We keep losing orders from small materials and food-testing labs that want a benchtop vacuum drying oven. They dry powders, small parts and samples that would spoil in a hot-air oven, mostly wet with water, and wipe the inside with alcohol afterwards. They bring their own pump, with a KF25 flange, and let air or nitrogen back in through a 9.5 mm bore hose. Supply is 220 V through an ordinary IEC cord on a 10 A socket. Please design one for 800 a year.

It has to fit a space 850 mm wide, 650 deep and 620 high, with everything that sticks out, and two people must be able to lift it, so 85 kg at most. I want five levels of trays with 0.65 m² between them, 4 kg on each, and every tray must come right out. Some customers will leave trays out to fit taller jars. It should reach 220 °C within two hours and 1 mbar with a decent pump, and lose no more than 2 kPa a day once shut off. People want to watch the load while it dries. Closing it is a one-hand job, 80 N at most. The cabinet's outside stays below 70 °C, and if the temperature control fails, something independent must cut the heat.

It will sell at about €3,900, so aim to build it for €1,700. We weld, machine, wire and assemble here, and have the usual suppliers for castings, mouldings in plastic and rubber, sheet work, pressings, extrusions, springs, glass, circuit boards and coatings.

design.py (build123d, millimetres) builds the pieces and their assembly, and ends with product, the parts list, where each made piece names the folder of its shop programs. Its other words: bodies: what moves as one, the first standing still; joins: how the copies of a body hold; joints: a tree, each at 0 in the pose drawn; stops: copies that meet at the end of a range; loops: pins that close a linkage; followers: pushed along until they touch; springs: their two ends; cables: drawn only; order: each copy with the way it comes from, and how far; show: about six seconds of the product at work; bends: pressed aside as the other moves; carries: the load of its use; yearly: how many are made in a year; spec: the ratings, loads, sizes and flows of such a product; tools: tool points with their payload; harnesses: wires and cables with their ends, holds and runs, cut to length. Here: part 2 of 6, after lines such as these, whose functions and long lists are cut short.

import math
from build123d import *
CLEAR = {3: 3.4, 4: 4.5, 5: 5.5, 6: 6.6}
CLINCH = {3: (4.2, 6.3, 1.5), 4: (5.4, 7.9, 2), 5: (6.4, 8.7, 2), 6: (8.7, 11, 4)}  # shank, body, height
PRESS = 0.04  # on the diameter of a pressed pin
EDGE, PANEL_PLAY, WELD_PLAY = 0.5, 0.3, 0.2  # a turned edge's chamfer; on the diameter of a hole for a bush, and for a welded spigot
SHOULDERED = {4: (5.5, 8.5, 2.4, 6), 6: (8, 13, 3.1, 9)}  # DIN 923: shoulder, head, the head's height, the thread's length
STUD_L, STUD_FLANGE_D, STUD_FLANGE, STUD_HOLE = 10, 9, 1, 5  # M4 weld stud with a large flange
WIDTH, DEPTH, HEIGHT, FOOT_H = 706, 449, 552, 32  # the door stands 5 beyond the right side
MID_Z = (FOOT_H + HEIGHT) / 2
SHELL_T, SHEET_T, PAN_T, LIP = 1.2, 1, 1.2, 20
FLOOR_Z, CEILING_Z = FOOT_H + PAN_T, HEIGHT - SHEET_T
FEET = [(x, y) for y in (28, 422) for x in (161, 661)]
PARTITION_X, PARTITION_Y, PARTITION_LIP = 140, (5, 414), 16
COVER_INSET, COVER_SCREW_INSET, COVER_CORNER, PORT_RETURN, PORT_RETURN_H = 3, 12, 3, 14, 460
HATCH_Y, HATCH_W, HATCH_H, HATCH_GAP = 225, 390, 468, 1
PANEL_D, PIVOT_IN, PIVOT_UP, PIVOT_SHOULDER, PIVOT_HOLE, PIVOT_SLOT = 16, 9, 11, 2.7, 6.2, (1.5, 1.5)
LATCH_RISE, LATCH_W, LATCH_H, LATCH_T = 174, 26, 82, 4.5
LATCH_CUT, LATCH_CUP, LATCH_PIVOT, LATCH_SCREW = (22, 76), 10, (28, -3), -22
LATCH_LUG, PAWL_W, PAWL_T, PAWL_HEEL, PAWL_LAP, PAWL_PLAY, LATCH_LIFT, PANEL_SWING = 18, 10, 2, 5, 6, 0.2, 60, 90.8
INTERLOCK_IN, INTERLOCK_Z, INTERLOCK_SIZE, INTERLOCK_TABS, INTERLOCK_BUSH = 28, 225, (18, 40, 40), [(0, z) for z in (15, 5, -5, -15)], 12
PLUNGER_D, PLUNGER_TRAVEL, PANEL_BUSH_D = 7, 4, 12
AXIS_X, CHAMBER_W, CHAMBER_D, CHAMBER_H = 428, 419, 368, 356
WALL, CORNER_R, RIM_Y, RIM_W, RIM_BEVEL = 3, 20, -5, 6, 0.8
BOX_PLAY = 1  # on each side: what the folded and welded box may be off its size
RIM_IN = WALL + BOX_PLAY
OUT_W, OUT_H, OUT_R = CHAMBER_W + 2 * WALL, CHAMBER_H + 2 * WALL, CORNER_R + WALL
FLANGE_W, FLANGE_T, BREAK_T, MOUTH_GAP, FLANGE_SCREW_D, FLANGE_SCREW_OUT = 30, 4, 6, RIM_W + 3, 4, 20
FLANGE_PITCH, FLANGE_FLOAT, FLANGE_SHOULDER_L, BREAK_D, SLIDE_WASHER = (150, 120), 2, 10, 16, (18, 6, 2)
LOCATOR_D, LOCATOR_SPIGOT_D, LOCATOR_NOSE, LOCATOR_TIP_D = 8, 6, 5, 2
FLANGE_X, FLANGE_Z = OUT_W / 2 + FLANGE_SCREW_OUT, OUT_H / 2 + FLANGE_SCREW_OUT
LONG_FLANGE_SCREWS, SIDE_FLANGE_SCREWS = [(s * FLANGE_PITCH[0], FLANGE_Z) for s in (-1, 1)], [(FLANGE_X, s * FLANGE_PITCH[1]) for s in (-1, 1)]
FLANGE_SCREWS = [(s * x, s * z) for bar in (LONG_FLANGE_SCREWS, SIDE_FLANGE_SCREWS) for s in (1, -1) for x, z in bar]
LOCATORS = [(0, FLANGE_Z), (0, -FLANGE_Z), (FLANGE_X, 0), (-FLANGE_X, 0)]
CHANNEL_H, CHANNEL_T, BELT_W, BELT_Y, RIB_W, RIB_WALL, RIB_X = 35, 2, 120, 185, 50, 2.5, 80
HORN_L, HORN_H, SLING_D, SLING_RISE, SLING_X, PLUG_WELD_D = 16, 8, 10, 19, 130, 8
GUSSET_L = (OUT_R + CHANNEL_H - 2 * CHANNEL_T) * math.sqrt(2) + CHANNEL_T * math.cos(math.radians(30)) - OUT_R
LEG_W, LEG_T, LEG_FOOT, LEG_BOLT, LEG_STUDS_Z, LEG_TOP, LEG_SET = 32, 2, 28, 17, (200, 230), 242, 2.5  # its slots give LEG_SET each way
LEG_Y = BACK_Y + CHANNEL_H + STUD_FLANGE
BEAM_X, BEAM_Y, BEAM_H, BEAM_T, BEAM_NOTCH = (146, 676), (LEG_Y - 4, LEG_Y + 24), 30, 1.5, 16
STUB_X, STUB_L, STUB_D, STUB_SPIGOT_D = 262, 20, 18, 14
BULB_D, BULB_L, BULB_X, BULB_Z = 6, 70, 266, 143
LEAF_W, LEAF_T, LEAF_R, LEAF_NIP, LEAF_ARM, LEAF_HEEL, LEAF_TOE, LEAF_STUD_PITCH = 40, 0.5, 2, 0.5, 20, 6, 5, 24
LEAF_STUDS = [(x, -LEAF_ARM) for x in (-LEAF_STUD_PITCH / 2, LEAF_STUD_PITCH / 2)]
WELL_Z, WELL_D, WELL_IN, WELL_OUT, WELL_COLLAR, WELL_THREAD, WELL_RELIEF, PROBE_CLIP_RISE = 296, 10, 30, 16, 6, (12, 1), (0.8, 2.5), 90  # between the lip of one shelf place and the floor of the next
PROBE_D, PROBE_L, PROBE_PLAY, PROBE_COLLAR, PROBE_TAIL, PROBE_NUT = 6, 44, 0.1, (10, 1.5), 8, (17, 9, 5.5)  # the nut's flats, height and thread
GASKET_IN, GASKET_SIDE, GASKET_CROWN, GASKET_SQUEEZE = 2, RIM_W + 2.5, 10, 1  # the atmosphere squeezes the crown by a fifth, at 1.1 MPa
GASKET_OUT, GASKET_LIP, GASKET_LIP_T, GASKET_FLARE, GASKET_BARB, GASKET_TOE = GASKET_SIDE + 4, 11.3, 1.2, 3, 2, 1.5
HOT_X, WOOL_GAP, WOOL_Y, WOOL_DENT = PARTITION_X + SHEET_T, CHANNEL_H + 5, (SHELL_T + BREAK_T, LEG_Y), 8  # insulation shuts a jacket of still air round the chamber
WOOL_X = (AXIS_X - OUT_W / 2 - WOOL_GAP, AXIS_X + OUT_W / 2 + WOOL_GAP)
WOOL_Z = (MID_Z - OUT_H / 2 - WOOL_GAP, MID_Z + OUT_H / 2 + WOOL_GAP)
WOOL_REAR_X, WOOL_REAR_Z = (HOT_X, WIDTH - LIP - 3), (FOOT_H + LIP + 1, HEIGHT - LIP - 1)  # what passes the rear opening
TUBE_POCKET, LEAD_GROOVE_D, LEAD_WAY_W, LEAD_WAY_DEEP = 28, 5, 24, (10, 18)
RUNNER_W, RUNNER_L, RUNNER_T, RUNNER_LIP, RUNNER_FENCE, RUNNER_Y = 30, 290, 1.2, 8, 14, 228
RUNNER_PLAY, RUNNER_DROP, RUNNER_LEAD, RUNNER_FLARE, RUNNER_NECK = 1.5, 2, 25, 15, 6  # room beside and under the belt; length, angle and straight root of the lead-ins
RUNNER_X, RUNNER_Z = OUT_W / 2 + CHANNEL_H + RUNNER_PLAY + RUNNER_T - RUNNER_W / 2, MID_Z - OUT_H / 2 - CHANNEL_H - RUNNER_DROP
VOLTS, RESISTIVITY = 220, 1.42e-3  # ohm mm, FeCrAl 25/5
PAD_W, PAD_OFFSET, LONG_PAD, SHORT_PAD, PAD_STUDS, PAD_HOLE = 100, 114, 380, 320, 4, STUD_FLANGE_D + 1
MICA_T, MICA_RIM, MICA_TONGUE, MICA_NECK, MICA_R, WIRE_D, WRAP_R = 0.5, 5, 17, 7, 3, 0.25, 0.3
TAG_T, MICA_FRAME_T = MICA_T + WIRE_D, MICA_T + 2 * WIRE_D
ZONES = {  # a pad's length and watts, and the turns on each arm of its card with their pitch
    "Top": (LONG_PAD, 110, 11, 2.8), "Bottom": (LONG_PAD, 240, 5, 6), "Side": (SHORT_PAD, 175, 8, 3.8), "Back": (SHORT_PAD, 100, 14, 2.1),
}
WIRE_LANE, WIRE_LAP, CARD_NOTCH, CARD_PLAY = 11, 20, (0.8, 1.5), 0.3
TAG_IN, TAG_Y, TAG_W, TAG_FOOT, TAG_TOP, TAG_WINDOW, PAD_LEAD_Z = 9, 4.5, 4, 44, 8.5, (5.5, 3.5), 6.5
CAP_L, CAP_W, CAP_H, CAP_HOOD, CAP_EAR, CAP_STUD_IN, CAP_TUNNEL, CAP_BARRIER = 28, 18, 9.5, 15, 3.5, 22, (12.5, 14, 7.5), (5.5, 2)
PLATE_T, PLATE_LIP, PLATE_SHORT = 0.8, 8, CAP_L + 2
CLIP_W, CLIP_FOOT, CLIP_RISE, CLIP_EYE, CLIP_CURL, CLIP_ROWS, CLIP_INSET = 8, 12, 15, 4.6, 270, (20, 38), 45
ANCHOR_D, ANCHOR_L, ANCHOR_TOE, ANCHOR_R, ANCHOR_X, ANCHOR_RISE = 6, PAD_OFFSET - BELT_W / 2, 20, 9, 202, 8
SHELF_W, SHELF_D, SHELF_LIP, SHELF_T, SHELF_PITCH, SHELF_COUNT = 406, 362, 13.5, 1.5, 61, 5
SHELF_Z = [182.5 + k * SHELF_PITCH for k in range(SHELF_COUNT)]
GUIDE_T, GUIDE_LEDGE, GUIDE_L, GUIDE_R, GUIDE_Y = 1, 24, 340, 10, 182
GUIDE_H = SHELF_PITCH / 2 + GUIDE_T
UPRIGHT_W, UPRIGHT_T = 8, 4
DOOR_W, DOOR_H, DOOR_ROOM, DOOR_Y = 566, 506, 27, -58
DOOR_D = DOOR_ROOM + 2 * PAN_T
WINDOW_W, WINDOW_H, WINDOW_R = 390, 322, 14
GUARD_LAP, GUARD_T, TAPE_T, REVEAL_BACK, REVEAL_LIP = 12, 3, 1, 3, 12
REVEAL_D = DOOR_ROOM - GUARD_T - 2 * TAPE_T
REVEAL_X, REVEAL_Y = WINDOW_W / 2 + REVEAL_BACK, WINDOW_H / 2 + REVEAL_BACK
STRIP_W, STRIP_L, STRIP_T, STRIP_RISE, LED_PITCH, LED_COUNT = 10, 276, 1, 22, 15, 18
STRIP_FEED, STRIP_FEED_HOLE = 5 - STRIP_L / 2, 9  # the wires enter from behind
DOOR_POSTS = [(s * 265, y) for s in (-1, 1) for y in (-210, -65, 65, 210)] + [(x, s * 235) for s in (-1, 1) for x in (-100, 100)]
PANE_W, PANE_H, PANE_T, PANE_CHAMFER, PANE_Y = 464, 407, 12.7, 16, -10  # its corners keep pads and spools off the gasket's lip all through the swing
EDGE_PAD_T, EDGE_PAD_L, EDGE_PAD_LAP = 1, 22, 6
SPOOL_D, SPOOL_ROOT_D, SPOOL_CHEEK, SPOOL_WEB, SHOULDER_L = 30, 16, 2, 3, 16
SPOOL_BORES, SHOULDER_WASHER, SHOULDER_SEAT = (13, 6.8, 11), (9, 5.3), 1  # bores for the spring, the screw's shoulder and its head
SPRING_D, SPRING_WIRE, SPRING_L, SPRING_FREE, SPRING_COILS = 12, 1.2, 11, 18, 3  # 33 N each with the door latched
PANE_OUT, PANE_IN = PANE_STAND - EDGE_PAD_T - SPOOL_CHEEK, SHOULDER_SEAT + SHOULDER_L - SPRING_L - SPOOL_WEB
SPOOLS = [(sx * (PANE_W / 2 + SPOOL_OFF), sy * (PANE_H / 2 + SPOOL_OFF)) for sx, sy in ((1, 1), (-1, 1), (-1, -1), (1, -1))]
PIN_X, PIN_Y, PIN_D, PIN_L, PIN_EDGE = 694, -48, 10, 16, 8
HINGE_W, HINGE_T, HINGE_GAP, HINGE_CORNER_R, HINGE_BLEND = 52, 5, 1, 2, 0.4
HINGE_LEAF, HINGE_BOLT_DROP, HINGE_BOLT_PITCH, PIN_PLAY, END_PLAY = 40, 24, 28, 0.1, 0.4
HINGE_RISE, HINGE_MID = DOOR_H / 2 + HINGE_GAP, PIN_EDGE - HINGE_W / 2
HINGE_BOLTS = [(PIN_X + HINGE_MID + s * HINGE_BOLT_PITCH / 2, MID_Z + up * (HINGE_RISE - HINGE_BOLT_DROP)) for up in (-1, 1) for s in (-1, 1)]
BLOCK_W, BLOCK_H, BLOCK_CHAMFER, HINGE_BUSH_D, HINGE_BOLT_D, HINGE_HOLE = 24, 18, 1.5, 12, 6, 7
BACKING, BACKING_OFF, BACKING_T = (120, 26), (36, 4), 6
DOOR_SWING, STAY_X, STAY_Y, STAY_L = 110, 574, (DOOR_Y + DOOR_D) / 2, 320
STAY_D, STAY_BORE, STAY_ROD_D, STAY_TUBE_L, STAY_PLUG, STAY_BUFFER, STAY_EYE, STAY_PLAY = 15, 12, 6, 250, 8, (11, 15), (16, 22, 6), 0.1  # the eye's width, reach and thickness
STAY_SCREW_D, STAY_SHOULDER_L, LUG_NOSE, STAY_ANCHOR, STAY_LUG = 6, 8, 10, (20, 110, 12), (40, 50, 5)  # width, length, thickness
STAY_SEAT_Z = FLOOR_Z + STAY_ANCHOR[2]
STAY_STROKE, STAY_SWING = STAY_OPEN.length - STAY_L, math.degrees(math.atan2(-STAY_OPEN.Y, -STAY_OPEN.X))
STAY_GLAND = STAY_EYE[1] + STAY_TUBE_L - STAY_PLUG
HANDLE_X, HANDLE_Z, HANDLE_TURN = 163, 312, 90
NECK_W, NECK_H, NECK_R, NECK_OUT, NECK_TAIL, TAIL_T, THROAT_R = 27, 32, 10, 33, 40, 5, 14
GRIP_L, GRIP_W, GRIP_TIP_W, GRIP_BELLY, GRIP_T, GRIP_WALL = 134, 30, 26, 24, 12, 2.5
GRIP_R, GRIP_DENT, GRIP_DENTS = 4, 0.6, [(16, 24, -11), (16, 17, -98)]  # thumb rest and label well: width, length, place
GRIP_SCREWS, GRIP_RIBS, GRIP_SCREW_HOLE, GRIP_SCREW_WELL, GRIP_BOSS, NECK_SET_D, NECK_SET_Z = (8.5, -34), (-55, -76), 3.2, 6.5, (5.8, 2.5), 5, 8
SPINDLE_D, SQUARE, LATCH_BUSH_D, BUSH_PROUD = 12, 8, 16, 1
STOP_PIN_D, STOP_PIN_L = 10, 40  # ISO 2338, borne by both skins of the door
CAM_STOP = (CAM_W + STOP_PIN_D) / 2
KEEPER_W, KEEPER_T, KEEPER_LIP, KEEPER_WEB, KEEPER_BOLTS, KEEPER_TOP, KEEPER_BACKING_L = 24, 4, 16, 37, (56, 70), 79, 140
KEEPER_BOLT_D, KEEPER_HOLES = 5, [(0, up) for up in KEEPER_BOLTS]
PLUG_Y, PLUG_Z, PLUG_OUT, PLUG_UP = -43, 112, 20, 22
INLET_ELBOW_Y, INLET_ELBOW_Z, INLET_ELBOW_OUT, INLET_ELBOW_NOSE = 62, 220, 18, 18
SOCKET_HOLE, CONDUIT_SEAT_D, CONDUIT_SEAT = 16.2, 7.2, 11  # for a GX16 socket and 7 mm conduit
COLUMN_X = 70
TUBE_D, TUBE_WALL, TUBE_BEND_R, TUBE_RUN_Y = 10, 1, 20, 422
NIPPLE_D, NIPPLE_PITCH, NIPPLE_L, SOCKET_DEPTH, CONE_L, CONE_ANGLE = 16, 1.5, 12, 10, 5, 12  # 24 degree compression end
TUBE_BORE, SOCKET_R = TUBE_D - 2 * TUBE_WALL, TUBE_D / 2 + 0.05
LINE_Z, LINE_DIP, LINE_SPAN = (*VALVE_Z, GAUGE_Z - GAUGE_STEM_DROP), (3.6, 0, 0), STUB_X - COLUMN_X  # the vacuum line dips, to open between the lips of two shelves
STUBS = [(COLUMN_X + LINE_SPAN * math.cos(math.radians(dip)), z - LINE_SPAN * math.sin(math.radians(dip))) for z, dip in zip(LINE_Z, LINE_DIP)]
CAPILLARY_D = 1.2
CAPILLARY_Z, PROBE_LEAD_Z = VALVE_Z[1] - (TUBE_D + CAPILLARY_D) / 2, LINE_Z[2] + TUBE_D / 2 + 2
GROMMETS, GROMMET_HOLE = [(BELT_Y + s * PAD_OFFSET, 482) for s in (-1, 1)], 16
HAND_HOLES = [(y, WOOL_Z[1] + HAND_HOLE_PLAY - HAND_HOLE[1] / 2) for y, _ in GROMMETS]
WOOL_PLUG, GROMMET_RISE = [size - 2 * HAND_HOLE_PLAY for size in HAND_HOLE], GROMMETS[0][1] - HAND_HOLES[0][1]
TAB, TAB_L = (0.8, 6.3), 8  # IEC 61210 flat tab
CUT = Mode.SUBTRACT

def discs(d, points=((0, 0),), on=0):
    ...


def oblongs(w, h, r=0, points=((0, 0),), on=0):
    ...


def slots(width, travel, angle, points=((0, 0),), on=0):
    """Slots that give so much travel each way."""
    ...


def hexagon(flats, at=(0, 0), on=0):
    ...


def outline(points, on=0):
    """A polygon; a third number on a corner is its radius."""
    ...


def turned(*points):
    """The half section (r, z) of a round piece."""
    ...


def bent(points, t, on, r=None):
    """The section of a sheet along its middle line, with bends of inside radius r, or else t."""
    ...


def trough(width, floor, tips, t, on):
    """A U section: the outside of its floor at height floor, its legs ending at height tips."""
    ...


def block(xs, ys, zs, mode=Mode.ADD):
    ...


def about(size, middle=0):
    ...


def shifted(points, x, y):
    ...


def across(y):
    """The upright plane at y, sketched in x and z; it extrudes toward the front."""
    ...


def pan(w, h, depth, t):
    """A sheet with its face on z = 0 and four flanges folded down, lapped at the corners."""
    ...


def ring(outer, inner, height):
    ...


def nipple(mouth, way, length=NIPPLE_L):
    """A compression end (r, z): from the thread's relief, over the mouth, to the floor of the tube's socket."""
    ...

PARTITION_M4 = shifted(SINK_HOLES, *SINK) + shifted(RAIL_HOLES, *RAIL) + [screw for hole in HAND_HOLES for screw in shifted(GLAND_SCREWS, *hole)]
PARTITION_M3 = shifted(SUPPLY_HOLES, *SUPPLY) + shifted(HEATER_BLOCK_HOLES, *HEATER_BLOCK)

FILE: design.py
def make_latch_pawl():
    """Reaches over the panel's flange and bears behind the shell."""
    y, reach, back = LATCH_PIVOT[0], HATCH_H / 2 - LATCH_RISE + PAWL_LAP, -LATCH_LUG - PAWL_T / 2
    with BuildPart() as part:
        extrude(bent([(y - PAWL_HEEL, back), (reach, back), (reach, -SHELL_T - PAWL_PLAY)], PAWL_T, Plane.YZ), PAWL_W / 2, both=True)
        extrude(discs(CLEAR[4], [(0, y)], -LATCH_LUG), -PAWL_T, mode=CUT)
    return part.part


def make_latch_bracket():
    with BuildPart() as part:
        extrude(trough(LATCH_CUT[0] + 7, -LATCH_CUP - PAN_T, -SHEET_T, PAN_T, Plane.XZ), 10, both=True)
        extrude(discs(CLEAR[4], on=-LATCH_CUP), -PAN_T, mode=CUT)
    return part.part


def make_interlock_bracket():
    """Welded behind the rear jamb."""
    front, rear = PANEL_BUSH_D, 1 - INTERLOCK_IN
    with BuildPart() as part:
        extrude(oblongs(front - rear, INTERLOCK_SIZE[1], 2, [((front + rear) / 2, 0)]), PAN_T)
        extrude(discs(PANEL_BUSH_D + PANEL_PLAY), PAN_T, mode=CUT)
    return part.part


def make_interlock_switch():
    """Breaks both poles before the service panel's flange has left the hatch."""
    wide, high, deep = INTERLOCK_SIZE
    with BuildPart() as part:
        extrude(oblongs(wide, high, 2), -deep)
        extrude(discs(PANEL_BUSH_D), INTERLOCK_BUSH)
        extrude(discs(PLUNGER_D + 0.1, on=-PLUNGER_TRAVEL), INTERLOCK_BUSH + PLUNGER_TRAVEL, mode=CUT)
        extrude(oblongs(*TAB[::-1], 0, shifted(INTERLOCK_TABS, 0, -deep / 2), across(-high / 2)), TAB_L)
    return part.part


def make_interlock_plunger():
    tip = PANEL_D + PAN_T
    with BuildPart() as part:
        revolve(turned((0, -2), (PLUNGER_D / 2, -2), (PLUNGER_D / 2, tip, 2), (0, tip)), Axis.Z)
    return part.part


# ---------------------------------------------------------------- chamber
def round_mouth(out, z=0):
    return oblongs(OUT_W + 2 * out, OUT_H + 2 * out, OUT_R + out, on=z)


def make_chamber_half():
    length = CHAMBER_D - WALL
    with BuildPart() as part:
        extrude(oblongs(OUT_W, OUT_H, OUT_R), length)
        extrude(oblongs(CHAMBER_W, CHAMBER_H, CORNER_R), length, mode=CUT)
        block(about(OUT_W), (-OUT_H, 0), (0, length), CUT)
    return part.part


def rim_blank():
    with BuildPart() as part:
        extrude(round_mouth(RIM_W), WALL)
        extrude(round_mouth(-RIM_IN), WALL, mode=CUT)
    return part.part


def make_chamber_rim():
    """The gasket's seat, in one piece. It lies on the end of the wall, and is welded in the corner behind its inner ledge."""
    with BuildPart() as part:
        add(rim_blank())
        chamfer(part.faces().sort_by(Axis.Z)[-1].edges(), RIM_BEVEL)
    return part.part


def make_chamber_back():
    with BuildPart() as part:
        extrude(oblongs(OUT_W, OUT_H, OUT_R), WALL)
        extrude(discs(STUB_SPIGOT_D + WELD_PLAY, shifted([*STUBS, (STUB_X, WELL_Z)], -AXIS_X, -MID_Z)), WALL, mode=CUT)
    return part.part


def make_chamber_flange():
    """The flange's bar for roof or floor. Each of the four bars is laid on its own wall; the knees of this one clear the widest box."""
    with BuildPart() as part:
        extrude(round_mouth(FLANGE_W), FLANGE_T)
        extrude(oblongs(OUT_W + 2 * BOX_PLAY, OUT_H, OUT_R), FLANGE_T, mode=CUT)
        block(about(2 * OUT_W), (-OUT_H, OUT_H / 2 - OUT_R), (0, FLANGE_T), CUT)
        extrude(discs(FLANGE_SCREW_D, LONG_FLANGE_SCREWS), FLANGE_T, mode=CUT)
        extrude(discs(LOCATOR_SPIGOT_D + WELD_PLAY, [(0, FLANGE_Z)]), FLANGE_T, mode=CUT)
    return part.part


def make_side_flange():
    """Butt welded between the knees; on a tall box these joints open to a root gap."""
    with BuildPart() as part:
        block((OUT_W / 2, OUT_W / 2 + FLANGE_W), about(OUT_H - 2 * OUT_R), (0, FLANGE_T))
        extrude(discs(FLANGE_SCREW_D, SIDE_FLANGE_SCREWS), FLANGE_T, mode=CUT)
        extrude(discs(LOCATOR_SPIGOT_D + WELD_PLAY, [(FLANGE_X, 0)]), FLANGE_T, mode=CUT)
    return part.part


def make_locating_pin():
    """Its nose finds a slot of the front, and lifts the mouth off the runners."""
    r, spigot, land = LOCATOR_D / 2, LOCATOR_SPIGOT_D / 2, BREAK_T + SHELL_T + EDGE
    with BuildPart() as part:
        revolve(turned((0, -FLANGE_T), (spigot, -FLANGE_T), (spigot, 0), (r, 0), (r, land), (LOCATOR_TIP_D / 2, land + LOCATOR_NOSE), (0, land + LOCATOR_NOSE)), Axis.Z)
    return part.part


def make_thermal_break():
    """One under each screw holds the hot flange off the cabinet's front."""
    return ring(BREAK_D, SLIDE_WASHER[1], BREAK_T)


def channel(length, width, height, t):
    """A U section along x that stands on its legs."""
    with BuildPart() as part:
        extrude(trough(width, height, 0, t, Plane.YZ), length / 2, both=True)
    return part.part


def make_long_stiffener():
    """Its ends are folded shut, and its legs reach round the chamber's corners as knees: with the side stiffeners it makes a closed frame.
    Slung by the holes in its legs, which lie where it is bent least, the chamber hangs level."""
    plug = (OUT_R + GUSSET_L / 2) * math.cos(math.radians(45))
    with BuildPart() as part:
        with Locations((0, 0, CHANNEL_H)):
            add(pan(OUT_W + 2 * CHANNEL_H, BELT_W, CHANNEL_H + OUT_R, CHANNEL_T))
        extrude(oblongs(OUT_W + 2 * BOX_PLAY, OUT_H, OUT_R, [(0, -OUT_H / 2)], Plane.XZ), BELT_W, both=True, mode=CUT)
        extrude(discs(SLING_D, [(s * SLING_X, SLING_RISE) for s in (-1, 1)], Plane.XZ), BELT_W, both=True, mode=CUT)
        extrude(discs(PLUG_WELD_D, [(s * (OUT_W / 2 - OUT_R + plug), plug - OUT_R) for s in (-1, 1)], Plane.XZ), BELT_W, both=True, mode=CUT)
    return part.part


def make_side_stiffener():
    return channel(OUT_H - 2 * OUT_R, BELT_W, CHANNEL_H, CHANNEL_T)


def make_belt_gusset():
    """Stands on the diagonal of a knee, from the chamber's corner into the belt's fold."""
    with BuildPart() as part:
        block(about(BELT_W - 2 * CHANNEL_T - WELD_PLAY), (0, GUSSET_L), about(CHANNEL_T))
        chamfer(part.edges().filter_by(Axis.Z).group_by(Axis.Y)[-1], 2 * CHANNEL_T)
    return part.part


def make_back_stiffener():
    """Its legs reach over roof and floor as horns; the holes take the hooks of a sling."""
    with BuildPart() as part:
        with Locations((0, 0, -HORN_L)):
            add(channel(OUT_H + 2 * HORN_H, RIB_W, CHANNEL_H + HORN_L, RIB_WALL))
        block(about(OUT_H + WELD_PLAY), about(RIB_W), (-HORN_L, 0), CUT)
        extrude(discs(SLING_D, [(s * (OUT_H / 2 - SLING_D), SLING_RISE) for s in (-1, 1)], Plane.XZ), RIB_W, both=True, mode=CUT)
    return part.part


def make_port_stub():
    with BuildPart() as part:
        root = [(TUBE_BORE / 2, -WALL), (STUB_SPIGOT_D / 2, -WALL), (STUB_SPIGOT_D / 2, 0), (STUB_D / 2, 0), (STUB_D / 2, STUB_L - NIPPLE_L)]
        revolve(turned(*root, *nipple(STUB_L, 1), (TUBE_BORE / 2, STUB_L - SOCKET_DEPTH)), Axis.Z)
    return part.part


def make_sensor_well():
    """A closed finger through the bare back wall, away from the pads; the Pt100 lies in its tip, inside the chamber."""
    bore, tip, floor = (PROBE_D + PROBE_PLAY) / 2, -WALL - WELL_IN, WELL_OUT - PROBE_L - EDGE
    crest, (deep, wide) = WELL_THREAD[0] / 2, WELL_RELIEF
    with BuildPart() as part:
        finger = [(0, tip), (WELL_D / 2 - 1, tip), (WELL_D / 2, tip + 1), (WELL_D / 2, -WALL), (STUB_SPIGOT_D / 2, -WALL), (STUB_SPIGOT_D / 2, 0), (STUB_D / 2, 0), (STUB_D / 2, WELL_COLLAR)]
        neck = [(crest - deep, WELL_COLLAR), (crest - deep, WELL_COLLAR + wide), (crest, WELL_COLLAR + wide + deep), (crest, WELL_OUT - deep), (crest - deep, WELL_OUT)]
        revolve(turned(*finger, *neck, (bore, WELL_OUT), (bore, floor), (0, floor - bore * math.tan(math.radians(20)))), Axis.Z)
    return part.part


def make_runner():
    """The belt slides in on it, along its fence. Sole and fence have a lead-in at each end, so that one piece serves both sides. The fixed chamber stands clear of it."""
    m, half, end = RUNNER_T / 2, RUNNER_W / 2, RUNNER_L / 2
    flare = (RUNNER_LEAD - RUNNER_NECK) * math.tan(math.radians(RUNNER_FLARE))
    ski = [(-end - RUNNER_LEAD, flare), (-end - RUNNER_NECK, 0), (end + RUNNER_NECK, 0), (end + RUNNER_LEAD, flare)]
    with BuildPart() as part:
        extrude(bent([(m - half, -RUNNER_LIP), (m - half, -m), (half - m, -m), (half - m, RUNNER_FENCE)], RUNNER_T, Plane.XZ), end, both=True)
        extrude(bent([(y, -m - out) for y, out in ski], RUNNER_T, Plane.YZ), half - 3 * RUNNER_T, both=True)
        extrude(bent([(half - m + out, y) for y, out in ski], RUNNER_T, 2 * RUNNER_T), RUNNER_FENCE - 2 * RUNNER_T)
    return part.part


def make_runner_bearer():
    with BuildPart() as part:
        block(about(RUNNER_W - 2 * RUNNER_T), about(RUNNER_L), (FLOOR_Z - RUNNER_Z, -RUNNER_T))
        chamfer(part.edges().filter_by(Axis.Y).group_by(Axis.Z)[-1], RUNNER_T)
    return part.part


def make_lead_anchor():
    """Stands on the belt; the heaters' leads are tied to it, so that no pull reaches a pad."""
    with BuildPart() as part:
        with BuildLine() as path:
            FilletPolyline((0, 0, 0), (0, 0, ANCHOR_L), (ANCHOR_TOE, 0, ANCHOR_L), radius=ANCHOR_R)
        sweep(discs(ANCHOR_D), path.wire())
    return part.part


def make_chamber_leg():
    """Set in its slots with the chamber level, then clamped. The hot chamber bends it back, with 80 MPa at most."""
    m, sole = LEG_T / 2, FLOOR_Z + BEAM_T
    with BuildPart() as part:
        extrude(bent([(LEG_FOOT, m), (m, m), (m, LEG_TOP - sole)], LEG_T, Plane.YZ), LEG_W / 2, both=True)
        extrude(slots(STUD_HOLE, LEG_SET, 90, [(0, z - sole) for z in LEG_STUDS_Z], across(LEG_T)), LEG_T, mode=CUT)
        extrude(slots(CLEAR[6], LEG_SET, 90, [(0, LEG_BOLT)]), LEG_T, mode=CUT)
    return part.part


# ---------------------------------------------------------------- heating pads
def plate_studs(length):
    return [((k + 0.5) * length / PAD_STUDS - length / 2, 0) for k in range(PAD_STUDS)]


def mica(length, t):
    with BuildPart() as part:
        extrude(oblongs(length, PAD_W, MICA_R), t)
        extrude(discs(PAD_HOLE, [*plate_studs(length), (CAP_STUD_IN - length / 2, 0)]), t, mode=CUT)
    return part.part


def mica_frame(length):
    """Lies round the wound card and its tags, and keeps them from the pad's edge and from the studs."""
    near, far, side = MICA_RIM - length / 2, length / 2 - MICA_RIM, PAD_W / 2 - MICA_RIM
    root, tip = CAP_STUD_IN - (length + MICA_TONGUE) / 2, plate_studs(length)[-1][0] + MICA_TONGUE / 2
    half = [(far, side), (near, side), (near, MICA_NECK / 2), (root, MICA_NECK / 2), (root, MICA_TONGUE / 2), (tip, MICA_TONGUE / 2)]
    with BuildPart() as part:
        add(mica(length, MICA_FRAME_T))
        extrude(outline([(x, s * y, MICA_R / 2) for s in (1, -1) for x, y in half[::s]]), MICA_FRAME_T, mode=CUT)
    return part.part


def outer_mica(length):
    with BuildPart() as part:
        add(mica(length, MICA_T))
        extrude(oblongs(*TAG_WINDOW, MICA_T, [(TAG_IN - length / 2, s * TAG_Y) for s in (-1, 1)]), MICA_T, mode=CUT)
    return part.part


def make_long_inner_mica():
    return mica(LONG_PAD, MICA_T)


def make_short_inner_mica():
    return mica(SHORT_PAD, MICA_T)


def make_long_mica_frame():
    return mica_frame(LONG_PAD)


def make_short_mica_frame():
    return mica_frame(SHORT_PAD)


def make_long_outer_mica():
    return outer_mica(LONG_PAD)


def make_short_outer_mica():
    return outer_mica(SHORT_PAD)


def winding(zone):
    """The floors of a card's near and far notches (x), and its rows of notches (y) from the edge inward. The turns are as long as the pad's watts ask."""
    length, watts, turns, pitch = ZONES[zone]
    wire = VOLTS ** 2 / watts * math.pi * WIRE_D ** 2 / 4 / RESISTIVITY
    far = length / 2 - MICA_RIM - CARD_PLAY - CARD_NOTCH[1]
    tail = far + length / 2 - TAG_IN + WIRE_LANE
    span = round((wire / 2 - tail) / (2 * turns) - TAG_T - (math.pi - 2) * WRAP_R)
    return far - span, far, [WIRE_LANE + k * pitch for k in range(turns, -1, -1)]


def winding_card(zone):
    """A fork that lies round the frame's tongue; the notches at both ends hold each turn in its place."""
    (near, far, rows), (wide, deep) = winding(zone), CARD_NOTCH
    side, gap = PAD_W / 2 - MICA_RIM - CARD_PLAY, MICA_TONGUE / 2 + CARD_PLAY
    half = [(far + deep, side), (near - deep, side), (near - deep, gap), (plate_studs(ZONES[zone][0])[-1][0] + gap, gap)]
    with BuildPart() as part:
        extrude(outline([(x, s * y, MICA_R / 2) for s in (1, -1) for x, y in half[::s]]), MICA_T)
        extrude(oblongs(2 * deep, wide, 0, [(x, s * y) for x in (near - deep, far + deep) for s in (1, -1) for y in rows]), MICA_T, mode=CUT)
    return part.part


def make_top_card():
    return winding_card("Top")


def make_bottom_card():
    return winding_card("Bottom")


def make_side_card():
    return winding_card("Side")


def make_back_card():
    return winding_card("Back")


def element_corners(zone):
    """From one tag out over the card and back under it, turn by turn; round the middle tooth; and so along the other arm to the second tag."""
    near, far, rows = winding(zone)
    half = [(x, y) for y in rows for x in (near - WRAP_R, far + WRAP_R)][1:]
    wraps, levels = half + [(x, -y) for x, y in half[::-1]], (MICA_FRAME_T - WIRE_D / 2, WIRE_D / 2)
    start, finish = ([Vector(TAG_IN - ZONES[zone][0] / 2, s * y, levels[0]) for y in (rows[0] - WIRE_LAP, rows[0])[::s]] for s in (1, -1))
    return [*start, *(Vector(x, y, z) for k, (x, y) in enumerate(wraps) for z in levels[::(-1) ** k]), *finish]


def element(zone):
    corners = element_corners(zone)
    ways = [(b - a).normalized() for a, b in zip(corners, corners[1:])]
    with BuildPart() as part:
        with BuildLine() as path:
            here = corners[0]
            for corner, before, behind in zip(corners[1:], ways, ways[1:]):
                straight = Line(here, corner - before * WRAP_R)
                here = TangentArc(straight @ 1, corner + behind * WRAP_R, tangent=before) @ 1
            Line(here, corners[-1])
        sweep(discs(WIRE_D, on=Plane(corners[0], z_dir=ways[0])), path.wire())
    return part.part


def make_top_element():
    return element("Top")


def make_bottom_element():
    return element("Bottom")


def make_side_element():
    return element("Side")


def make_back_element():
    return element("Back")


def make_terminal_tag():
    """The wire's end lies along the top of its foot and is spot welded there; a lead is welded to its upright."""
    m = TAG_T / 2
    with BuildPart() as part:
        extrude(bent([(TAG_FOOT, m), (TAG_Y, m), (TAG_Y, TAG_TOP - MICA_T)], TAG_T, Plane.YZ), TAG_W / 2, both=True)
    return part.part


def make_terminal_cap():
    """A hood over both tags and their welds, with a barrier between them; a stud holds its ear."""
    long, wide, high = CAP_TUNNEL
    with BuildPart() as part:
        extrude(outline([(0, 0), (CAP_L, 0), (CAP_L, CAP_EAR, 0.5), (CAP_HOOD, CAP_EAR, 1), (CAP_HOOD, CAP_H, 1.5), (0, CAP_H, 1)], Plane.XZ), CAP_W / 2, both=True)
        extrude(oblongs(CAP_L, CAP_W, 1, [(CAP_L / 2, 0)]), CAP_H, mode=Mode.INTERSECT)
        extrude(oblongs(wide, 2 * high, 1, on=Plane.YZ), long, mode=CUT)
        block((long - CAP_BARRIER[0], long), about(CAP_BARRIER[1]), (0, high))
        extrude(discs(STUD_HOLE, [(CAP_STUD_IN, 0)]), CAP_EAR, mode=CUT)
    return part.part


def clamp_plate(length):
    with BuildPart() as part:
        extrude(trough(PAD_W, 0, PLATE_LIP, PLATE_T, Plane.YZ.offset(length / 2)), CAP_HOOD - length)
        extrude(oblongs(2 * PLATE_SHORT, CAP_W + 2, 2, [(-length / 2, 0)]), PLATE_T, mode=CUT)
        extrude(discs(STUD_HOLE, plate_studs(length)), PLATE_T, mode=CUT)
    return part.part


def make_long_clamp_plate():
    return clamp_plate(LONG_PAD)


def make_short_clamp_plate():
    return clamp_plate(SHORT_PAD)


def make_lead_clip():
    """Spot welded on a clamp plate or a wall, its eye holds a pair of leads off the hot metal."""
    m, r = PLATE_T / 2, (CLIP_EYE + PLATE_T) / 2
    with BuildPart() as part:
        extrude(bent([(r - CLIP_FOOT, m), (r, m), (r, CLIP_RISE)], PLATE_T, Plane.YZ), CLIP_W / 2, both=True)
        revolve(oblongs(CLIP_W, PLATE_T, 0, [(0, r)], CLIP_RISE), Axis((0, 0, CLIP_RISE), RIGHT), CLIP_CURL)
    return part.part


# ---------------------------------------------------------------- phial, gasket and insulation
def make_bulb():
    with BuildPart() as part:
        extrude(discs(BULB_D, [(0, BULB_D / 2)], Plane.YZ), BULB_L / 2, both=True)
        chamfer(part.edges().filter_by(GeomType.CIRCLE), 2)
    return part.part


def make_bulb_clip():
    """A leaf with a V, laid over the phial. Its heel seats on the flanges of two studs, and it then presses with 30 N at 280 MPa."""
    heel, ridge = STUD_FLANGE + LEAF_T / 2, BULB_D / 2 + (BULB_D + LEAF_T) / math.sqrt(2) - LEAF_NIP
    with BuildPart() as part:
        extrude(bent([(-LEAF_ARM - LEAF_HEEL, heel), (heel - ridge, heel), (0, ridge), (LEAF_TOE, ridge - LEAF_TOE)], LEAF_T, Plane.YZ, LEAF_R), LEAF_W / 2, both=True)
        extrude(discs(STUD_HOLE, LEAF_STUDS, STUD_FLANGE), LEAF_T, mode=CUT)
    return part.part


def make_probe():
    with BuildPart() as part:
        extrude(discs(PROBE_D, on=-PROBE_L), PROBE_L + PROBE_TAIL)
        chamfer(part.edges().filter_by(GeomType.CIRCLE), EDGE)
        extrude(discs(PROBE_COLLAR[0]), PROBE_COLLAR[1])
    return part.part


def make_probe_nut():
    flats, high, engaged = PROBE_NUT
    with BuildPart() as part:
        with Locations((0, 0, -engaged)):
            add(nut(PROBE_D + PANEL_PLAY, high, flats))
        extrude(discs(WELL_THREAD[0], on=-engaged), engaged + PROBE_COLLAR[1], mode=CUT)
    return part.part


def gasket_flare(top):
    with BuildPart() as part:
        loft([round_mouth(GASKET_SIDE, top - GASKET_FLARE), round_mouth(GASKET_OUT, top)], ruled=True)
    return part.part

def make_door_gasket():
    """Heat-stabilised, 60 Shore A. The flared lip yields to the pane's springs and seals first; the crown bears the atmosphere.
    Its barb is thumbed in behind the rim. The front's edge stands round it, so that the barb stays there as the hot rubber grows."""
    under, over, catch = gasket_flare(GASKET_LIP - GASKET_LIP_T), gasket_flare(GASKET_LIP), -RIM_Y - WALL
    with BuildPart() as part:
        add(under)
        extrude(round_mouth(GASKET_OUT, GASKET_LIP), -GASKET_LIP_T)
        add(over, mode=CUT)
        extrude(round_mouth(GASKET_SIDE, -GASKET_TOE), GASKET_TOE + GASKET_CROWN)
        extrude(round_mouth(RIM_W + EDGE, -GASKET_TOE), GASKET_BARB + EDGE, taper=45, mode=CUT)
        extrude(round_mouth(-RIM_IN - GASKET_IN), GASKET_CROWN, mode=CUT)
        extrude(round_mouth(RIM_W - GASKET_BARB) - round_mouth(-RIM_IN), catch, mode=CUT)
        extrude(round_mouth(RIM_W, catch) - round_mouth(-RIM_IN, catch), WALL, mode=CUT)
    return part.part


def nut_pockets():
    """Room in the insulation for the nuts behind the partition."""
    extrude(oblongs(12, 28, 4, PARTITION_M3 + PARTITION_M4, Plane.YZ.offset(HOT_X)), WOOL_DENT, mode=CUT)


def runner_pockets():
    """Room in the insulation for the runners' lead-ins."""
    ends = [(AXIS_X + s * (RUNNER_X + RUNNER_LIP / 2), y) for s in (-1, 1) for y in about(RUNNER_L + RUNNER_LEAD, RUNNER_Y)]
    extrude(oblongs(RUNNER_W + RUNNER_LIP / 2, RUNNER_LEAD + 2, 0, ends, RUNNER_Z - RUNNER_LIP), RUNNER_FENCE + 2 * RUNNER_LIP, mode=CUT)


def line_grooves():
    """The tubes, the capillary and the probe's lead pass in the joint of the left and the back board, which close on them."""
    for z, dip in zip(LINE_Z, LINE_DIP):
        extrude(discs(TUBE_D, on=Plane(Pos(COLUMN_X, TUBE_RUN_Y, z) * Rot(0, 90 + dip, 0))), LINE_SPAN, mode=CUT)
    for width, z in ((CAPILLARY_D, CAPILLARY_Z + CAPILLARY_D / 2), (LEAD_GROOVE_D, PROBE_LEAD_Z - LEAD_GROOVE_D / 2)):
        extrude(oblongs(width, 2 * width, 0, [(TUBE_RUN_Y, z)], Plane.YZ), STUB_X, mode=CUT)


def make_front_wool():
    """Lies between the front and the chamber's flange, which shuts the jacket against it."""
    face = across(WOOL_Y[0])
    with BuildPart() as part:
        block(WOOL_REAR_X, (SHELL_T, WOOL_Y[0]), (FLOOR_Z + BEAM_H + 1, WOOL_REAR_Z[1]))
        for opening in (
            oblongs(OUT_W + 2 * MOUTH_GAP, OUT_H + 2 * MOUTH_GAP, OUT_R + MOUTH_GAP, [(AXIS_X, MID_Z)], face),
            discs(BREAK_D + 2 * FLANGE_FLOAT, shifted(FLANGE_SCREWS, AXIS_X, MID_Z), face),
            discs(LOCATOR_D + 3 * FLANGE_FLOAT, shifted(LOCATORS, AXIS_X, MID_Z), face),
            oblongs(KEEPER_W + BACKING_T, KEEPER_BACKING_L + BACKING_T, 0, [(HANDLE_X, HANDLE_Z + KEEPER_WEB)], face),
            oblongs(*BACKING, 0, [(PIN_X + HINGE_MID - BACKING_OFF[0], z + BACKING_OFF[1]) for _, z in HINGE_BOLTS[::2]], face),
        ):
            extrude(opening, BREAK_T, mode=CUT)
    return part.part


def make_top_wool():
    with BuildPart() as part:
        block(WOOL_REAR_X, WOOL_Y, (WOOL_Z[1], CEILING_Z))
        nut_pockets()
    return part.part


def make_bottom_wool():
    with BuildPart() as part:
        block(WOOL_REAR_X, WOOL_Y, (FLOOR_Z, WOOL_Z[0]))
        extrude(discs(16, FEET[:2], FLOOR_Z), WOOL_DENT, mode=CUT)
        extrude(oblongs(RUNNER_W, RUNNER_L, 0, [(AXIS_X + s * RUNNER_X, RUNNER_Y) for s in (-1, 1)]), RUNNER_Z, mode=CUT)
        block(WOOL_REAR_X, (BEAM_Y[0], WOOL_Y[1]), (FLOOR_Z, FLOOR_Z + BEAM_H), CUT)
        block(about(STAY_ANCHOR[0] + WOOL_DENT, STAY_X), (0, STAY_Y + STAY_ANCHOR[1]), (FLOOR_Z, STAY_SEAT_Z + 1), CUT)
        runner_pockets()
        nut_pockets()
    return part.part


def make_left_wool():
    face = Plane.YZ.offset(HOT_X)
    with BuildPart() as part:
        block((HOT_X, WOOL_X[0]), (WOOL_Y[0], TUBE_RUN_Y), WOOL_Z)
        nut_pockets()
        line_grooves()
        extrude(discs(2 * KEEPER_BOLT_D, shifted(KEEPER_HOLES, HANDLE_X, HANDLE_Z), across(WOOL_Y[0])), -WOOL_DENT / 2, mode=CUT)
        extrude(oblongs(*WOOL_PLUG, 0, HAND_HOLES, face), WOOL_X[0] - HOT_X, mode=CUT)
        runner_pockets()
    return part.part


def make_wool_plug():
    deep = PARTITION_X - WOOL_X[0]
    with BuildPart() as part:
        extrude(oblongs(*WOOL_PLUG), deep)
        extrude(discs(GROMMET_HOLE + 2, [(0, GROMMET_RISE)]), deep, mode=CUT)  # stuffed with loose wool round the leads
    return part.part


def make_right_wool():
    wall = WIDTH - SHELL_T
    with BuildPart() as part:
        block((WOOL_X[1], wall), WOOL_Y, WOOL_Z)
        for deep, ys in zip(LEAD_WAY_DEEP, ((INLET_ELBOW_Y, WOOL_Y[1]), about(3 * LEAD_WAY_W, INLET_ELBOW_Y + LEAD_WAY_W))):  # way for the light's lead
            block((wall - deep, wall), ys, about(LEAD_WAY_W, INLET_ELBOW_Z), CUT)
        runner_pockets()
    return part.part


def make_back_wool():
    """Presses on the ends of the four linings. Its pockets for the tubes' bends, the probe's lead and the legs' nuts open only into the jacket."""
    ribs = [AXIS_X + s * RIB_X for s in (-1, 1)]
    with BuildPart() as part:
        block(WOOL_REAR_X, (WOOL_Y[1], DEPTH), WOOL_REAR_Z)
        block((HOT_X, WOOL_X[0]), (WOOL_Y[1], TUBE_RUN_Y), WOOL_Z, CUT)
        line_grooves()
        for x, z in STUBS:
            block((WOOL_X[0], x + TUBE_D), (WOOL_Y[1], TUBE_RUN_Y + TUBE_POCKET / 4), about(TUBE_POCKET, z), CUT)
        block(about(TUBE_POCKET, STUB_X), (WOOL_Y[1], TUBE_RUN_Y), (WELL_Z - TUBE_D, WELL_Z + 2 * TUBE_POCKET), CUT)
        for x in ribs:
            block(about(LEG_W, x), (LEG_Y, LEG_Y + LEG_T + LEG_SET), (FLOOR_Z, LEG_TOP), CUT)
        extrude(discs(STUD_FLANGE_D + 1, [(x, z) for x in ribs for z in LEG_STUDS_Z], across(LEG_Y)), -STUD_L, mode=CUT)
    return part.part


# ---------------------------------------------------------------- racks and shelves
def make_shelf_guide():
    """Two ledges, for two shelf places. It lies flat on the heated wall, stitch welded along both folds, and leads the heat to the shelf."""
    half = GUIDE_L / 2
    with BuildPart() as part:
        extrude(trough(GUIDE_H, 0, GUIDE_LEDGE, GUIDE_T, Plane.YZ), half, both=True)
        extrude(outline([(-half, 0), (half, 0), (half, GUIDE_LEDGE, GUIDE_R), (-half, GUIDE_LEDGE, GUIDE_R)], Plane.XZ), GUIDE_H, both=True, mode=Mode.INTERSECT)
    return part.part


def make_rack_upright():
    """Welded across the guides' ends, it spaces them and centres the shelves."""
    with BuildPart() as part:
        block(about(UPRIGHT_W), (SHELF_Z[0] - GUIDE_H - MID_Z, SHELF_Z[-1] + SHELF_LIP - MID_Z), (0, UPRIGHT_T))
    return part.part


def make_shelf():
    with BuildPart() as part:
        extrude(trough(SHELF_W, 0, SHELF_LIP, SHELF_T, Plane.XZ), SHELF_D / 2 - 2 * SHELF_T - 0.5, both=True)
        extrude(trough(SHELF_D, 0, SHELF_LIP, SHELF_T, Plane.YZ), SHELF_W / 2 - 2 * SHELF_T - 0.5, both=True)
    return part.part


# ---------------------------------------------------------------- door
SPINDLE_IN_DOOR = (HANDLE_X - AXIS_X, HANDLE_Z - MID_Z)


def make_door_pan():
    # A small bend relief stays open at each corner
    pin = (PIN_X - AXIS_X, DOOR_Y - PIN_Y)
    with BuildPart() as part:
        add(pan(DOOR_W, DOOR_H, DOOR_D, PAN_T))
        extrude(oblongs(WINDOW_W, WINDOW_H, WINDOW_R), -PAN_T, mode=CUT)
        extrude(discs(LATCH_BUSH_D + 0.2, [SPINDLE_IN_DOOR]), -PAN_T, mode=CUT)
        extrude(discs(HINGE_BUSH_D + PANEL_PLAY, [pin], Plane.XZ), DOOR_H, both=True, mode=CUT)
        extrude(discs(SOCKET_HOLE, [(PLUG_Z - MID_Z, DOOR_Y - PLUG_Y)], Plane.YZ), DOOR_W, mode=CUT)
    return part.part


def make_door_liner():
    with BuildPart() as part:
        extrude(oblongs(DOOR_W - 2 * PAN_T - 1, DOOR_H - 2 * PAN_T - 1, 2), PAN_T)
        for opening in (
            oblongs(WINDOW_W, WINDOW_H, WINDOW_R),
            discs(CLEAR[4], DOOR_POSTS),
            discs(CLINCH[5][0], SPOOLS),
            discs(LATCH_BUSH_D + 0.2, [SPINDLE_IN_DOOR]),
            discs(STOP_PIN_D + 2 * WELD_PLAY, shifted([SPINDLE_IN_DOOR], CAM_STOP, -CAM_STOP)),
            oblongs(STAY_LUG[0] + 2, 2 * (PAN_T + STAY_LUG[2] + 1), 1, [(STAY_X - STAY_L - AXIS_X, -DOOR_H / 2)]),
        ):
            extrude(opening, PAN_T, mode=CUT)
    return part.part


def make_side_reveal():
    """Lines the window, presses on the guard pane and carries a light strip."""
    with BuildPart() as part:
        extrude(trough(REVEAL_D, 0, -REVEAL_LIP, SHEET_T, Plane.XZ), REVEAL_Y + REVEAL_LIP, both=True)
        extrude(discs(STRIP_FEED_HOLE, [(0, STRIP_RISE + STRIP_FEED)]), -SHEET_T, mode=CUT)
    return part.part


def make_cross_reveal():
    with BuildPart() as part:
        extrude(trough(REVEAL_D, 0, -REVEAL_LIP, SHEET_T, Plane.YZ), REVEAL_X - 0.5, both=True)
    return part.part


def make_light_strip():
    with BuildPart() as part:
        extrude(oblongs(STRIP_W, STRIP_L), STRIP_T)
    return part.part


def make_guard_pane():
    with BuildPart() as part:
        extrude(oblongs(WINDOW_W + 2 * GUARD_LAP, WINDOW_H + 2 * GUARD_LAP, 5), GUARD_T)
    return part.part


def make_glazing_tape():
    with BuildPart() as part:
        extrude(oblongs(WINDOW_W + 2 * GUARD_LAP, WINDOW_H + 2 * GUARD_LAP, 5), TAPE_T)
        extrude(oblongs(2 * REVEAL_X, 2 * REVEAL_Y, WINDOW_R), TAPE_T, mode=CUT)
    return part.part


def make_sealing_pane():
    with BuildPart() as part:
        extrude(oblongs(PANE_W, PANE_H), PANE_T)
        chamfer(part.edges().filter_by(Axis.Z), PANE_CHAMFER)
    return part.part


def make_edge_pad():
    with BuildPart() as part:
        block((-EDGE_PAD_LAP, EDGE_PAD_T), about(EDGE_PAD_L), (-EDGE_PAD_T, PANE_T + EDGE_PAD_T))
        block((-EDGE_PAD_LAP, 0), about(EDGE_PAD_L), (0, PANE_T), CUT)
    return part.part


def make_pane_spool():
    """Grips a corner of the pane and floats on a shoulder screw."""
    rim, root, length = SPOOL_D / 2, SPOOL_ROOT_D / 2, PANE_T + 2 * (EDGE_PAD_T + SPOOL_CHEEK)
    web, (spring, bore, head) = SPRING_L - PANE_OUT, (d / 2 for d in SPOOL_BORES)
    with BuildPart() as part:
        cheek = [(rim - EDGE, 0), (rim, EDGE), (rim, SPOOL_CHEEK), (root, SPOOL_CHEEK)]
        inside = [(head, length), (head, web + SPOOL_WEB), (bore, web + SPOOL_WEB), (bore, web), (spring, web), (spring, 0)]
        revolve(turned(*cheek, *((r, length - z) for r, z in cheek[::-1]), *inside), Axis.Z)
    return part.part


def make_pane_spring():
    return ring(SPRING_D, SPRING_D - 2 * SPRING_WIRE, SPRING_L)


def make_shoulder_screw():
    with BuildPart() as part:
        revolve(turned((0, -9.5), (2, -9.5), (2.5, -9), (2.5, 0), (3, 0), (3, SHOULDER_L), (5, SHOULDER_L), (5, SHOULDER_L + 4.5), (0, SHOULDER_L + 4.5)), Axis.Z)
        extrude(hexagon(3, on=SHOULDER_L + 4.5), -2.5, mode=CUT)
    return part.part


def make_door_post():
    with BuildPart() as part:
        extrude(discs(8), DOOR_ROOM)
        extrude(discs(4, on=DOOR_ROOM), -10, mode=CUT)
    return part.part


def make_upper_hinge():
    """An angle: the pin is welded into its plate, its leaf is bolted to the cabinet. With 100 N on the open door's handle the lower pin bears on its plate with 140 MPa."""
    back, low = -PIN_Y, HINGE_T - HINGE_LEAF
    with BuildPart() as part:
        section = [(-PIN_EDGE, 0), (back - HINGE_T, 0), (back - HINGE_T, low), (back, low), (back, HINGE_T), (-PIN_EDGE, HINGE_T)]
        extrude(outline(section, Plane.YZ.offset(HINGE_MID)), HINGE_W / 2, both=True)
        fillet(part.edges().filter_by(Axis.Z).group_by(Axis.Y)[0], HINGE_CORNER_R)
        fillet(part.edges().group_by(Axis.Z)[-1], HINGE_BLEND)
        extrude(discs(PIN_D), HINGE_T, mode=CUT)
        extrude(discs(HINGE_HOLE, [(HINGE_MID + s * HINGE_BOLT_PITCH / 2, -HINGE_BOLT_DROP) for s in (-1, 1)], across(back)), HINGE_T, mode=CUT)
    return part.part


def make_lower_hinge():
    with BuildPart() as part:
        add(make_upper_hinge())
        mirror(about=Plane.XY, mode=Mode.REPLACE)
    return part.part


def make_hinge_block():
    front = DOOR_Y + PAN_T - PIN_Y
    with BuildPart() as part:
        block(about(BLOCK_W), (front, front + DOOR_ROOM), about(BLOCK_H))
        chamfer(part.edges().filter_by(Axis.X).group_by(Axis.Y)[0], BLOCK_CHAMFER)
        extrude(discs(HINGE_BUSH_D), BLOCK_H, both=True, mode=CUT)
    return part.part


def make_hinge_bush():
    bore, r = (PIN_D + PIN_PLAY) / 2, HINGE_BUSH_D / 2 + PRESS
    with BuildPart() as part:
        revolve(turned((bore, -10), (r, -10), (r, 0), (8, 0), (8, HINGE_GAP), (bore, HINGE_GAP)), Axis.Z)
    return part.part


def make_stay_anchor():
    """Plug welded on the base, it reaches through the front and leads the stay's pull into the floor's plane."""
    wide, long, thick = STAY_ANCHOR
    with BuildPart() as part:
        block(about(wide), (-LUG_NOSE, long - LUG_NOSE), (-thick, 0))
        extrude(discs(STAY_SCREW_D), -thick, mode=CUT)
    return part.part


def make_stay_lug():
    """Plug welded on the door's bottom flange, it reaches back through the liner."""
    wide, long, thick = STAY_LUG
    half = [(LUG_NOSE, LUG_NOSE), (wide / 2, STAY_Y), (wide / 2, LUG_NOSE - long)]
    with BuildPart() as part:
        extrude(outline([(s * x, y, COVER_CORNER) for s in (1, -1) for x, y in half[::s]]), -thick)
        extrude(discs(STAY_SCREW_D), -thick, mode=CUT)
    return part.part


def stay_eye(x, way):
    wide, reach, thick = STAY_EYE
    extrude(discs(wide, [(x, 0)]), thick / 2, both=True)
    block((x, x + way * reach), about(STAY_BORE), about(thick))
    extrude(discs(SHOULDERED[STAY_SCREW_D][0] + 2 * STAY_PLAY, [(x, 0)]), thick, both=True, mode=CUT)


def make_stay_tube():
    start = STAY_EYE[1]
    with BuildPart() as part:
        extrude(discs(STAY_D, on=Plane.YZ.offset(start)), STAY_TUBE_L)
        extrude(discs(STAY_BORE, on=Plane.YZ.offset(start + STAY_PLUG)), STAY_TUBE_L - 2 * STAY_PLUG, mode=CUT)
        extrude(discs(STAY_ROD_D + STAY_PLAY, on=Plane.YZ.offset(STAY_GLAND)), STAY_PLUG, mode=CUT)
        stay_eye(0, 1)
    return part.part


def make_stay_rod():
    """Its piston lands on the buffer as the door comes wide open."""
    piston = STAY_GLAND - STAY_BUFFER[1] - STAY_STROKE
    with BuildPart() as part:
        extrude(discs(STAY_BORE - STAY_PLAY, on=Plane.YZ.offset(piston)), -STAY_PLUG)
        extrude(discs(STAY_ROD_D, on=Plane.YZ.offset(piston)), STAY_L - STAY_EYE[1] - piston)
        stay_eye(STAY_L, -1)
    return part.part


def make_stay_buffer():
    (d, length), seat = STAY_BUFFER, Plane.YZ.offset(STAY_GLAND)
    with BuildPart() as part:
        extrude(discs(d, on=seat), -length)
        extrude(discs(STAY_ROD_D + STAY_PLAY, on=seat), -length, mode=CUT)
    return part.part


# ---------------------------------------------------------------- handle and latch
def neck_casting():
    """A round-cornered foot that sweeps into a tail under the grip."""
    (low, high), under, over = about(NECK_H), NECK_OUT - TAIL_T, NECK_OUT + NECK_R
    with BuildPart() as part:
        flank = [(high, BUSH_PROUD), (low, BUSH_PROUD), (low, under, THROAT_R), (-NECK_TAIL, under), (-NECK_TAIL, over), (high, over)]
        extrude(outline(flank, Plane.YZ), NECK_W / 2, both=True)
        rims = part.faces().filter_by(Axis.X).edges().filter_by_position(Axis.Z, BUSH_PROUD + 1, over - 1)
        fillet(rims.filter_by_position(Axis.Y, 1 - NECK_TAIL, NECK_H), NECK_R)
        split(bisect_by=Plane.XY.offset(NECK_OUT), keep=Keep.BOTTOM)
    return part.part


def make_handle_neck():
    with BuildPart() as part:
        add(neck_casting())
        extrude(oblongs(SQUARE, SQUARE), NECK_OUT, mode=CUT)
        extrude(discs(GRIP_SCREW_HOLE, [(0, y) for y in GRIP_SCREWS]), NECK_OUT, mode=CUT)
        extrude(discs(GRIP_SCREW_WELL, [(0, GRIP_SCREWS[0])]), NECK_OUT - TAIL_T, mode=CUT)
        extrude(discs(NECK_SET_D, [(0, NECK_SET_Z)], Plane.XZ), NECK_H / 2, mode=CUT)
    return part.part


def grip_outline(inset, z):
    top, head, belly, tip = NECK_H / 2 - inset, NECK_W / 2 - inset, GRIP_W / 2 - inset, GRIP_TIP_W / 2 - inset
    low, r = NECK_H / 2 - GRIP_L + inset, NECK_R - inset
    return outline([(head, top, r), (-head, top, r), (-belly, -GRIP_BELLY, 300), (-tip, low, r), (tip, low, r), (belly, -GRIP_BELLY, 300)], z)


def grip_hollow():
    """Follows the outside at an even wall."""
    with BuildPart() as part:
        extrude(grip_outline(GRIP_WALL, 0), GRIP_T - GRIP_WALL, taper=1)
        fillet(part.edges().group_by(Axis.Z)[-1], GRIP_R - GRIP_WALL)
        for width, length, y in GRIP_DENTS:
            extrude(oblongs(width + 1, length + 3, 2, [(0, y)], GRIP_T - GRIP_WALL), -GRIP_DENT, taper=60, mode=CUT)
    return part.part
